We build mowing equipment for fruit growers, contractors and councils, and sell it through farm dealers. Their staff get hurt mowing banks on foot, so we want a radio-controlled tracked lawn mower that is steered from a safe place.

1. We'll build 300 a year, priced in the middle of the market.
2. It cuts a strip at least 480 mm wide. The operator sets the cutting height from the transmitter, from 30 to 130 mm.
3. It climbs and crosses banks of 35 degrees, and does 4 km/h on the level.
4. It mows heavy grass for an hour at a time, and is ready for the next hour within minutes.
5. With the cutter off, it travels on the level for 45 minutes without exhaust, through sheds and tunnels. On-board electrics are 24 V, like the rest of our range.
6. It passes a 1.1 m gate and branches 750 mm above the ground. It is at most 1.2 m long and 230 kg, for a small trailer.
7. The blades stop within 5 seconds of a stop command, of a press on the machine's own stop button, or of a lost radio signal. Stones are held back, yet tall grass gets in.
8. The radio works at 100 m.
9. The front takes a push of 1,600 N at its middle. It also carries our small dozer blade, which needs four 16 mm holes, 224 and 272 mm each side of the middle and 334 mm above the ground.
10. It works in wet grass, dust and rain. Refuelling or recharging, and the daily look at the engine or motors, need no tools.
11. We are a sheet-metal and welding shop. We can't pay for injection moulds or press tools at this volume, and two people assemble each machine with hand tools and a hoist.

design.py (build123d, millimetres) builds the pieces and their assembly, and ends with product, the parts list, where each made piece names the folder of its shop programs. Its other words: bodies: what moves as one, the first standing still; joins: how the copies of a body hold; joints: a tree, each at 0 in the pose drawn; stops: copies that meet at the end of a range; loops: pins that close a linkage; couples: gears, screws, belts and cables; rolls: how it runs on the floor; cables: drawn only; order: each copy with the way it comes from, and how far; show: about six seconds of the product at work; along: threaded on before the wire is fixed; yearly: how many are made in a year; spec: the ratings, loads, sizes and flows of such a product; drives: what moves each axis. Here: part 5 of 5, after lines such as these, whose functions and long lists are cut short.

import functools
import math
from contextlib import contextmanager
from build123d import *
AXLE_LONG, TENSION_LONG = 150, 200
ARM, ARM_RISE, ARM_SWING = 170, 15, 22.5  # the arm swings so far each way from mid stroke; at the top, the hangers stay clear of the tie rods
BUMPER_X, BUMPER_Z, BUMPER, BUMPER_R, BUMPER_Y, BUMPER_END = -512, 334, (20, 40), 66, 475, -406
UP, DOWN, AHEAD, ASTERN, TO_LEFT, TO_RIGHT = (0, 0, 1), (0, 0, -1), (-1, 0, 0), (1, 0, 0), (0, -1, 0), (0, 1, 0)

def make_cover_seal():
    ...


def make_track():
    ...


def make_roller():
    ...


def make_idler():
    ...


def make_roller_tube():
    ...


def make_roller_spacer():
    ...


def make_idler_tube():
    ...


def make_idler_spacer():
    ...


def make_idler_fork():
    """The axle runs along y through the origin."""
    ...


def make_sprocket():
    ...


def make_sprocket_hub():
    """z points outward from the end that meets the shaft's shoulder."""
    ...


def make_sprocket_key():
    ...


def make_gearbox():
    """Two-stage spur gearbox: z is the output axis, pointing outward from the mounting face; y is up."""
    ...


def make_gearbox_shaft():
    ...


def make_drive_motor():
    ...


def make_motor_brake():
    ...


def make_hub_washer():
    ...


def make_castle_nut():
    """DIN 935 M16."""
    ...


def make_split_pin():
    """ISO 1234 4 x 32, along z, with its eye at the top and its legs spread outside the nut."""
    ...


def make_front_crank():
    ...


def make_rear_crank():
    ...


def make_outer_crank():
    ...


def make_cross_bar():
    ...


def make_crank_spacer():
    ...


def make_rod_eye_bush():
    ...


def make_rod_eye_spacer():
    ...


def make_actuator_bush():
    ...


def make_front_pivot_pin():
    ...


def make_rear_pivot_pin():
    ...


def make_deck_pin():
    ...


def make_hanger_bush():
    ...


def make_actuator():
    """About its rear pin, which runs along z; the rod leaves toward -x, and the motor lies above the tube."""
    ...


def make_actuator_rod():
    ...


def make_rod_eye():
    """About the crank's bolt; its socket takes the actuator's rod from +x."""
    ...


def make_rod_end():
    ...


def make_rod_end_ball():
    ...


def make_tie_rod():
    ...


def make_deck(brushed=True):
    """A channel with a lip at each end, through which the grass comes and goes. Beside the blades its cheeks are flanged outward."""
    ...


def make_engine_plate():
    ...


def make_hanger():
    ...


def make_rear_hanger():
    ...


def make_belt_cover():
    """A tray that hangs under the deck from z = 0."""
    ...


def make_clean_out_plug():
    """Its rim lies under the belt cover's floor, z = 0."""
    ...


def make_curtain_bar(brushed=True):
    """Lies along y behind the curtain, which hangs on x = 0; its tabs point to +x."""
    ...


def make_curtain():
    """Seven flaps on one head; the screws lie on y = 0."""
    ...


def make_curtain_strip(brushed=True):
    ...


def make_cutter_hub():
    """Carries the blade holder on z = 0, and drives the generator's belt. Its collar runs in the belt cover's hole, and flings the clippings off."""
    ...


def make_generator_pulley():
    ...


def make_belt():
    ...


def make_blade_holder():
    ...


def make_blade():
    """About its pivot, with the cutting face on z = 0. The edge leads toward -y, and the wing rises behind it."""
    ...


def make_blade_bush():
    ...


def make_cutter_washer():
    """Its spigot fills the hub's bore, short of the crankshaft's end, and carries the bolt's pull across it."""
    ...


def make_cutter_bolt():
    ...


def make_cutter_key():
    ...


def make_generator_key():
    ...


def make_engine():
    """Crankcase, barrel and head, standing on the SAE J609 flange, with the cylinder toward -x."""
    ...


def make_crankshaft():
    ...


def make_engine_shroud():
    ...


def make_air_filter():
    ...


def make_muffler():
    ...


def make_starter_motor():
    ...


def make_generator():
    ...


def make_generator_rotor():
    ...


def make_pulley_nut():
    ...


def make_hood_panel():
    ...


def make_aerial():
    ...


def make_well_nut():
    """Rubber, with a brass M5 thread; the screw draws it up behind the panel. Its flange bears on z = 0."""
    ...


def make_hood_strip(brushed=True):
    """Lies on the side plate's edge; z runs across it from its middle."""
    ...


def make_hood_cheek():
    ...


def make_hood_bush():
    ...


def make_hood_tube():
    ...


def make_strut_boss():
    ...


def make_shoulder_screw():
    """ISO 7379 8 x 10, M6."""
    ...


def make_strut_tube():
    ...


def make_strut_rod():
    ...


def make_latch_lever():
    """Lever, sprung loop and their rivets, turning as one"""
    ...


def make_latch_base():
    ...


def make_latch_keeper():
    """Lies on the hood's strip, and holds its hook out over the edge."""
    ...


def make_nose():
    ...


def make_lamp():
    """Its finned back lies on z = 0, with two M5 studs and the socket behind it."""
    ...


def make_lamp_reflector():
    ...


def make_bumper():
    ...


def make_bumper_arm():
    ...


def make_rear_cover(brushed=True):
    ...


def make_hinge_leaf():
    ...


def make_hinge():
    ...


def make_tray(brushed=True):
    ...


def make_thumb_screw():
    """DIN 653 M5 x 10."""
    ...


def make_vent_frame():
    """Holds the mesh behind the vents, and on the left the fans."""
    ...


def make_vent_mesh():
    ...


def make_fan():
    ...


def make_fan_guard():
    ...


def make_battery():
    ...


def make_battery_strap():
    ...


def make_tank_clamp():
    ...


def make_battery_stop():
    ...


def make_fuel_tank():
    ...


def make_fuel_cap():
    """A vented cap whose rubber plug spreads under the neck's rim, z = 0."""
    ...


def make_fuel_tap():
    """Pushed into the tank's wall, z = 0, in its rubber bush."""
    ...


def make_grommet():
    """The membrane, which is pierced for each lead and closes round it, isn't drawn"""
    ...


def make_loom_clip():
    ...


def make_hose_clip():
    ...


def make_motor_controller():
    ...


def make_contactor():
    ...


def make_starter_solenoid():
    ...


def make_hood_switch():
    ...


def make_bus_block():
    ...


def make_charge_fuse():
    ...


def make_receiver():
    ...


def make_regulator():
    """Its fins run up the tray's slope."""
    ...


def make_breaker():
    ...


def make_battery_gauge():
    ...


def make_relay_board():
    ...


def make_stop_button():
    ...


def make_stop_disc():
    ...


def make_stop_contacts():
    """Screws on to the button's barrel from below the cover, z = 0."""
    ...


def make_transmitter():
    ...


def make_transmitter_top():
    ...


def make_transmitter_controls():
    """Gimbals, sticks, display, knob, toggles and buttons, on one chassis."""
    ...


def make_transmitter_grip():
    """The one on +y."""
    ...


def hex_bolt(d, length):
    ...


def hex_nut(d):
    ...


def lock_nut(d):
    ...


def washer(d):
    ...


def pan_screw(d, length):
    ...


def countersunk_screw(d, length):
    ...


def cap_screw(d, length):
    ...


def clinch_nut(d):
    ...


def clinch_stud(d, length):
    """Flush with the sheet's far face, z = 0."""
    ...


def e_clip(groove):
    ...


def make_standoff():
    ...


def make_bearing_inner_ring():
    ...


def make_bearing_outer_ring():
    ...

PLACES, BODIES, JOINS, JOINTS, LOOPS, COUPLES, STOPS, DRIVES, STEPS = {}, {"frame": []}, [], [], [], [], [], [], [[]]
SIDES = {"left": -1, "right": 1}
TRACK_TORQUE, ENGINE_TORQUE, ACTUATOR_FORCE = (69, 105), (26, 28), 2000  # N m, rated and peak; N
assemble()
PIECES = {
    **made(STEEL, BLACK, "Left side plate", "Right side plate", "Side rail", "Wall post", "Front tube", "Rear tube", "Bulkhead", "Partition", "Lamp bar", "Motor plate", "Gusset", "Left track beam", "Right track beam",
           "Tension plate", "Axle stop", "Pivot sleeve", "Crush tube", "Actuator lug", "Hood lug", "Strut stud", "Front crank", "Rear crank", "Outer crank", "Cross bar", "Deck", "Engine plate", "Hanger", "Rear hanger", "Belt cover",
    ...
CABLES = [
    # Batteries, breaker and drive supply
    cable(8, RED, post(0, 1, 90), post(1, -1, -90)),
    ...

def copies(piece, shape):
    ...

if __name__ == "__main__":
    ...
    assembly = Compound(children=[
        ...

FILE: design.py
        *copies("Clinch nut M6", clinch_nut(6)),  # Clinch nut M6
        *copies("Standoff", make_standoff()),  # Standoff
        *copies("Grommet", make_grommet()),  # Grommet
        *copies("Cover seal", make_cover_seal()),  # Cover seal
        *copies("Stud M4x12", clinch_stud(4, 12)),  # Stud M4x12
        *copies("Stud M5x12", clinch_stud(5, 12)),  # Stud M5x12
        *copies("Receiver", make_receiver()),  # Receiver
        *copies("Lock nut M4", lock_nut(4)),  # Lock nut M4
        *copies("Regulator", make_regulator()),  # Regulator
        *copies("Starter solenoid", make_starter_solenoid()),  # Starter solenoid
        *copies("Hood switch", make_hood_switch()),  # Hood switch
        *copies("Motor controller", make_motor_controller()),  # Motor controller
        *copies("Contactor", make_contactor()),  # Contactor
        *copies("Loom clip", make_loom_clip()),  # Loom clip
        *copies("Lock nut M5", lock_nut(5)),  # Lock nut M5
        *copies("Relay board", make_relay_board()),  # Relay board
        *copies("Screw M3x6", pan_screw(3, 6)),  # Screw M3x6
        *copies("Vent mesh", make_vent_mesh()),  # Vent mesh
        *copies("Vent frame", make_vent_frame()),  # Vent frame
        *copies("Stud M4x25", clinch_stud(4, 25)),  # Stud M4x25
        *copies("Fan", make_fan()),  # Fan
        *copies("Fan guard", make_fan_guard()),  # Fan guard
        *copies("Washer M6", washer(6)),  # Washer M6
        *copies("Bolt M6x12", hex_bolt(6, 12)),  # Bolt M6x12
        *copies("Cross bar", make_cross_bar()),  # Cross bar
        *copies("Front crank", make_front_crank()),  # Front crank
        *copies("Rear crank", make_rear_crank()),  # Rear crank
        *copies("Rear pivot pin", make_rear_pivot_pin()),  # Rear pivot pin
        *copies("E-clip 12", e_clip(12)),  # E-clip 12
        *copies("Roller", make_roller()),  # Roller
        *copies("Bearing inner ring", make_bearing_inner_ring()),  # Bearing inner ring
        *copies("Bearing outer ring", make_bearing_outer_ring()),  # Bearing outer ring
        *copies("Roller tube", make_roller_tube()),  # Roller tube
        *copies("Roller spacer", make_roller_spacer()),  # Roller spacer
        *copies("Axle bolt", hex_bolt(20, AXLE_LONG)),  # Axle bolt
        *copies("Washer M20", washer(20)),  # Washer M20
        *copies("Lock nut M20", lock_nut(20)),  # Lock nut M20
        *copies("Idler fork", make_idler_fork()),  # Idler fork
        *copies("Tension screw", hex_bolt(12, TENSION_LONG)),  # Tension screw
        *copies("Nut M12", hex_nut(12)),  # Nut M12
        *copies("Idler", make_idler()),  # Idler
        *copies("Idler tube", make_idler_tube()),  # Idler tube
        *copies("Idler spacer", make_idler_spacer()),  # Idler spacer
        *copies("Gearbox", make_gearbox()),  # Gearbox
        *copies("Gearbox shaft", make_gearbox_shaft()),  # Gearbox shaft
        *copies("Drive motor", make_drive_motor()),  # Drive motor
        *copies("Motor brake", make_motor_brake()),  # Motor brake
        *copies("Bolt M8x20", hex_bolt(8, 20)),  # Bolt M8x20
        *copies("Sprocket key", make_sprocket_key()),  # Sprocket key
        *copies("Sprocket hub", make_sprocket_hub()),  # Sprocket hub
        *copies("Sprocket", make_sprocket()),  # Sprocket
        *copies("Hub bolt", hex_bolt(10, 20)),  # Hub bolt
        *copies("Hub washer", make_hub_washer()),  # Hub washer
        *copies("Castle nut", make_castle_nut()),  # Castle nut
        *copies("Split pin", make_split_pin()),  # Split pin
        *copies("Track", make_track()),  # Track
        *copies("Deck", make_deck()),  # Deck
        *copies("Engine plate", make_engine_plate()),  # Engine plate
        *copies("Hanger", make_hanger()),  # Hanger
        *copies("Rear hanger", make_rear_hanger()),  # Rear hanger
        *copies("Hanger bush", make_hanger_bush()),  # Hanger bush
        *copies("Hose clip", make_hose_clip()),  # Hose clip
        *copies("Curtain bar", make_curtain_bar()),  # Curtain bar
        *copies("Stud M5x16", clinch_stud(5, 16)),  # Stud M5x16
        *copies("Curtain", make_curtain()),  # Curtain
        *copies("Curtain strip", make_curtain_strip()),  # Curtain strip
        *copies("Lock nut M8", lock_nut(8)),  # Lock nut M8
        *copies("Engine", make_engine()),  # Engine
        *copies("Engine shroud", make_engine_shroud()),  # Engine shroud
        *copies("Air filter", make_air_filter()),  # Air filter
        *copies("Muffler", make_muffler()),  # Muffler
        *copies("Starter motor", make_starter_motor()),  # Starter motor
        *copies("Crankshaft", make_crankshaft()),  # Crankshaft
        *copies("Bolt M10x25", hex_bolt(10, 25)),  # Bolt M10x25
        *copies("Cutter key", make_cutter_key()),  # Cutter key
        *copies("Cutter hub", make_cutter_hub()),  # Cutter hub
        *copies("Generator", make_generator()),  # Generator
        *copies("Generator rotor", make_generator_rotor()),  # Generator rotor
        *copies("Bolt M8x25", hex_bolt(8, 25)),  # Bolt M8x25
        *copies("Washer M8", washer(8)),  # Washer M8
        *copies("Generator key", make_generator_key()),  # Generator key
        *copies("Generator pulley", make_generator_pulley()),  # Generator pulley
        *copies("Pulley nut", make_pulley_nut()),  # Pulley nut
        *copies("Belt", make_belt()),  # Belt
        *copies("Belt cover", make_belt_cover()),  # Belt cover
        *copies("Clean-out plug", make_clean_out_plug()),  # Clean-out plug
        *copies("Blade holder", make_blade_holder()),  # Blade holder
        *copies("Blade", make_blade()),  # Blade
        *copies("Blade bush", make_blade_bush()),  # Blade bush
        *copies("Bolt M12x35", hex_bolt(12, 35)),  # Bolt M12x35
        *copies("Lock nut M12", lock_nut(12)),  # Lock nut M12
        *copies("Cutter washer", make_cutter_washer()),  # Cutter washer
        *copies("Cutter bolt", make_cutter_bolt()),  # Cutter bolt
        *copies("Deck pin", make_deck_pin()),  # Deck pin
        *copies("Actuator", make_actuator()),  # Actuator
        *copies("Actuator rod", make_actuator_rod()),  # Actuator rod
        *copies("Rod eye", make_rod_eye()),  # Rod eye
        *copies("Bolt M8x35", hex_bolt(8, 35)),  # Bolt M8x35
        *copies("Actuator bush", make_actuator_bush()),  # Actuator bush
        *copies("Bolt M8x50", hex_bolt(8, 50)),  # Bolt M8x50
        *copies("Rod eye spacer", make_rod_eye_spacer()),  # Rod eye spacer
        *copies("Rod eye bush", make_rod_eye_bush()),  # Rod eye bush
        *copies("Crank spacer", make_crank_spacer()),  # Crank spacer
        *copies("Outer crank", make_outer_crank()),  # Outer crank
        *copies("Front pivot pin", make_front_pivot_pin()),  # Front pivot pin
        *copies("Cap screw M12x80", cap_screw(12, 80)),  # Cap screw M12x80
        *copies("Bolt M10x80", hex_bolt(10, 80)),  # Bolt M10x80
        *copies("Lock nut M10", lock_nut(10)),  # Lock nut M10
        *copies("Tie rod", make_tie_rod()),  # Tie rod
        *copies("Rod end", make_rod_end()),  # Rod end
        *copies("Rod end ball", make_rod_end_ball()),  # Rod end ball
        *copies("Washer M12", washer(12)),  # Washer M12
        *copies("Bolt M12x45", hex_bolt(12, 45)),  # Bolt M12x45
        *copies("Tray", make_tray()),  # Tray
        *copies("Battery stop", make_battery_stop()),  # Battery stop
        *copies("Clinch nut M5", clinch_nut(5)),  # Clinch nut M5
        *copies("Bus block", make_bus_block()),  # Bus block
        *copies("Charge fuse", make_charge_fuse()),  # Charge fuse
        *copies("Battery", make_battery()),  # Battery
        *copies("Battery strap", make_battery_strap()),  # Battery strap
        *copies("Breaker", make_breaker()),  # Breaker
        *copies("Battery gauge", make_battery_gauge()),  # Battery gauge
        *copies("Screw M5x10", pan_screw(5, 10)),  # Screw M5x10
        *copies("Fuel tank", make_fuel_tank()),  # Fuel tank
        *copies("Tank clamp", make_tank_clamp()),  # Tank clamp
        *copies("Fuel tap", make_fuel_tap()),  # Fuel tap
        *copies("Fuel cap", make_fuel_cap()),  # Fuel cap
        *copies("Rear cover", make_rear_cover()),  # Rear cover
        *copies("Stop disc", make_stop_disc()),  # Stop disc
        *copies("Stop button", make_stop_button()),  # Stop button
        *copies("Stop contacts", make_stop_contacts()),  # Stop contacts
        *copies("Hinge", make_hinge()),  # Hinge
        *copies("Hinge leaf", make_hinge_leaf()),  # Hinge leaf
        *copies("Hinge screw", countersunk_screw(4, 8)),  # Hinge screw
        *copies("Thumb screw", make_thumb_screw()),  # Thumb screw
        *copies("Bumper", make_bumper()),  # Bumper
        *copies("Bumper arm", make_bumper_arm()),  # Bumper arm
        *copies("Bolt M8x60", hex_bolt(8, 60)),  # Bolt M8x60
        *copies("Nose", make_nose()),  # Nose
        *copies("Lamp", make_lamp()),  # Lamp
        *copies("Lamp reflector", make_lamp_reflector()),  # Lamp reflector
        *copies("Strut tube", make_strut_tube()),  # Strut tube
        *copies("Strut rod", make_strut_rod()),  # Strut rod
        *copies("E-clip 6", e_clip(6)),  # E-clip 6
        *copies("Hood cheek", make_hood_cheek()),  # Hood cheek
        *copies("Hood tube", make_hood_tube()),  # Hood tube
        *copies("Strut boss", make_strut_boss()),  # Strut boss
        *copies("Hood strip", make_hood_strip()),  # Hood strip
        *copies("Hood panel", make_hood_panel()),  # Hood panel
        *copies("Aerial", make_aerial()),  # Aerial
        *copies("Well nut", make_well_nut()),  # Well nut
        *copies("Screw M5x20", pan_screw(5, 20)),  # Screw M5x20
        *copies("Latch keeper", make_latch_keeper()),  # Latch keeper
        *copies("Screw M4x8", pan_screw(4, 8)),  # Screw M4x8
        *copies("Hood bush", make_hood_bush()),  # Hood bush
        *copies("Shoulder screw", make_shoulder_screw()),  # Shoulder screw
        *copies("Latch base", make_latch_base()),  # Latch base
        *copies("Latch lever", make_latch_lever()),  # Latch lever
        *copies("Transmitter", make_transmitter()),  # Transmitter
        *copies("Transmitter top", make_transmitter_top()),  # Transmitter top
        *copies("Transmitter controls", make_transmitter_controls()),  # Transmitter controls
        *copies("Transmitter grip", make_transmitter_grip()),  # Transmitter grip
    ])

MOWING, PACKED_GRASS = -40, 150  # the actuators at a cut of about 35; N of wet grass that the deck lifts besides its own weight

product = {
    "name": "Radio-controlled tracked lawn mower",
    "yearly": 300,
    "pieces": PIECES,
    "bodies": BODIES,
    "joins": JOINS,  # screws in tapped holes and clinch nuts, and the pulley's nut, are set with threadlocker, which isn't listed
    "joints": JOINTS,
    "stops": STOPS,
    "loops": LOOPS,
    "couples": COUPLES,
    "drives": DRIVES,
    "rolls": {"along": AHEAD, "wheels": [["left rear roller", "Roller-2"], ["right rear roller", "Roller-4"]], "driven_by": "left rear roller"},  # it runs on its tracks, and steers by their difference
    "cables": CABLES,
    "order": STEPS[0],
    "show": [{"light": True, "seconds": 0.3},
             {"move": {"left lift": MOWING, "cutter": 1080}, "seconds": 1.4},
             {"move": {"left sprocket": 540, "right sprocket": 540, "cutter": 3600}, "seconds": 2.2, "steady": True},
             {"move": {"left lift": 0, "cutter": 4320}, "seconds": 1.1},
             {"move": {"left sprocket": 270, "right sprocket": 270}, "seconds": 1.2}],
    "spec": {"size": [1050, 970, None], "grams": 185000, "volts": 24, "watts": 1500, "run_hours": 0.75, "hot": {"Muffler-1": 300},
             "work": [{"drive": "left lift", "by": "motor", "out": "lift", "travel": 2 * ARM_SWING, "newtons": PACKED_GRASS / 2 * ARM, "rated": ACTUATOR_FORCE}],  # each side lifts half
             "loads": [{"joint": f"{name} sprocket", "newton_metres": TRACK_TORQUE[1]} for name in SIDES] + [{"joint": "cutter", "newton_metres": ENGINE_TORQUE[1]}]
             + [{"on": "Bumper-1", "newtons": 1600, "way": ASTERN, "at": [BUMPER_X, 0, BUMPER_Z]}]},  # the push at which the tracks slip
}
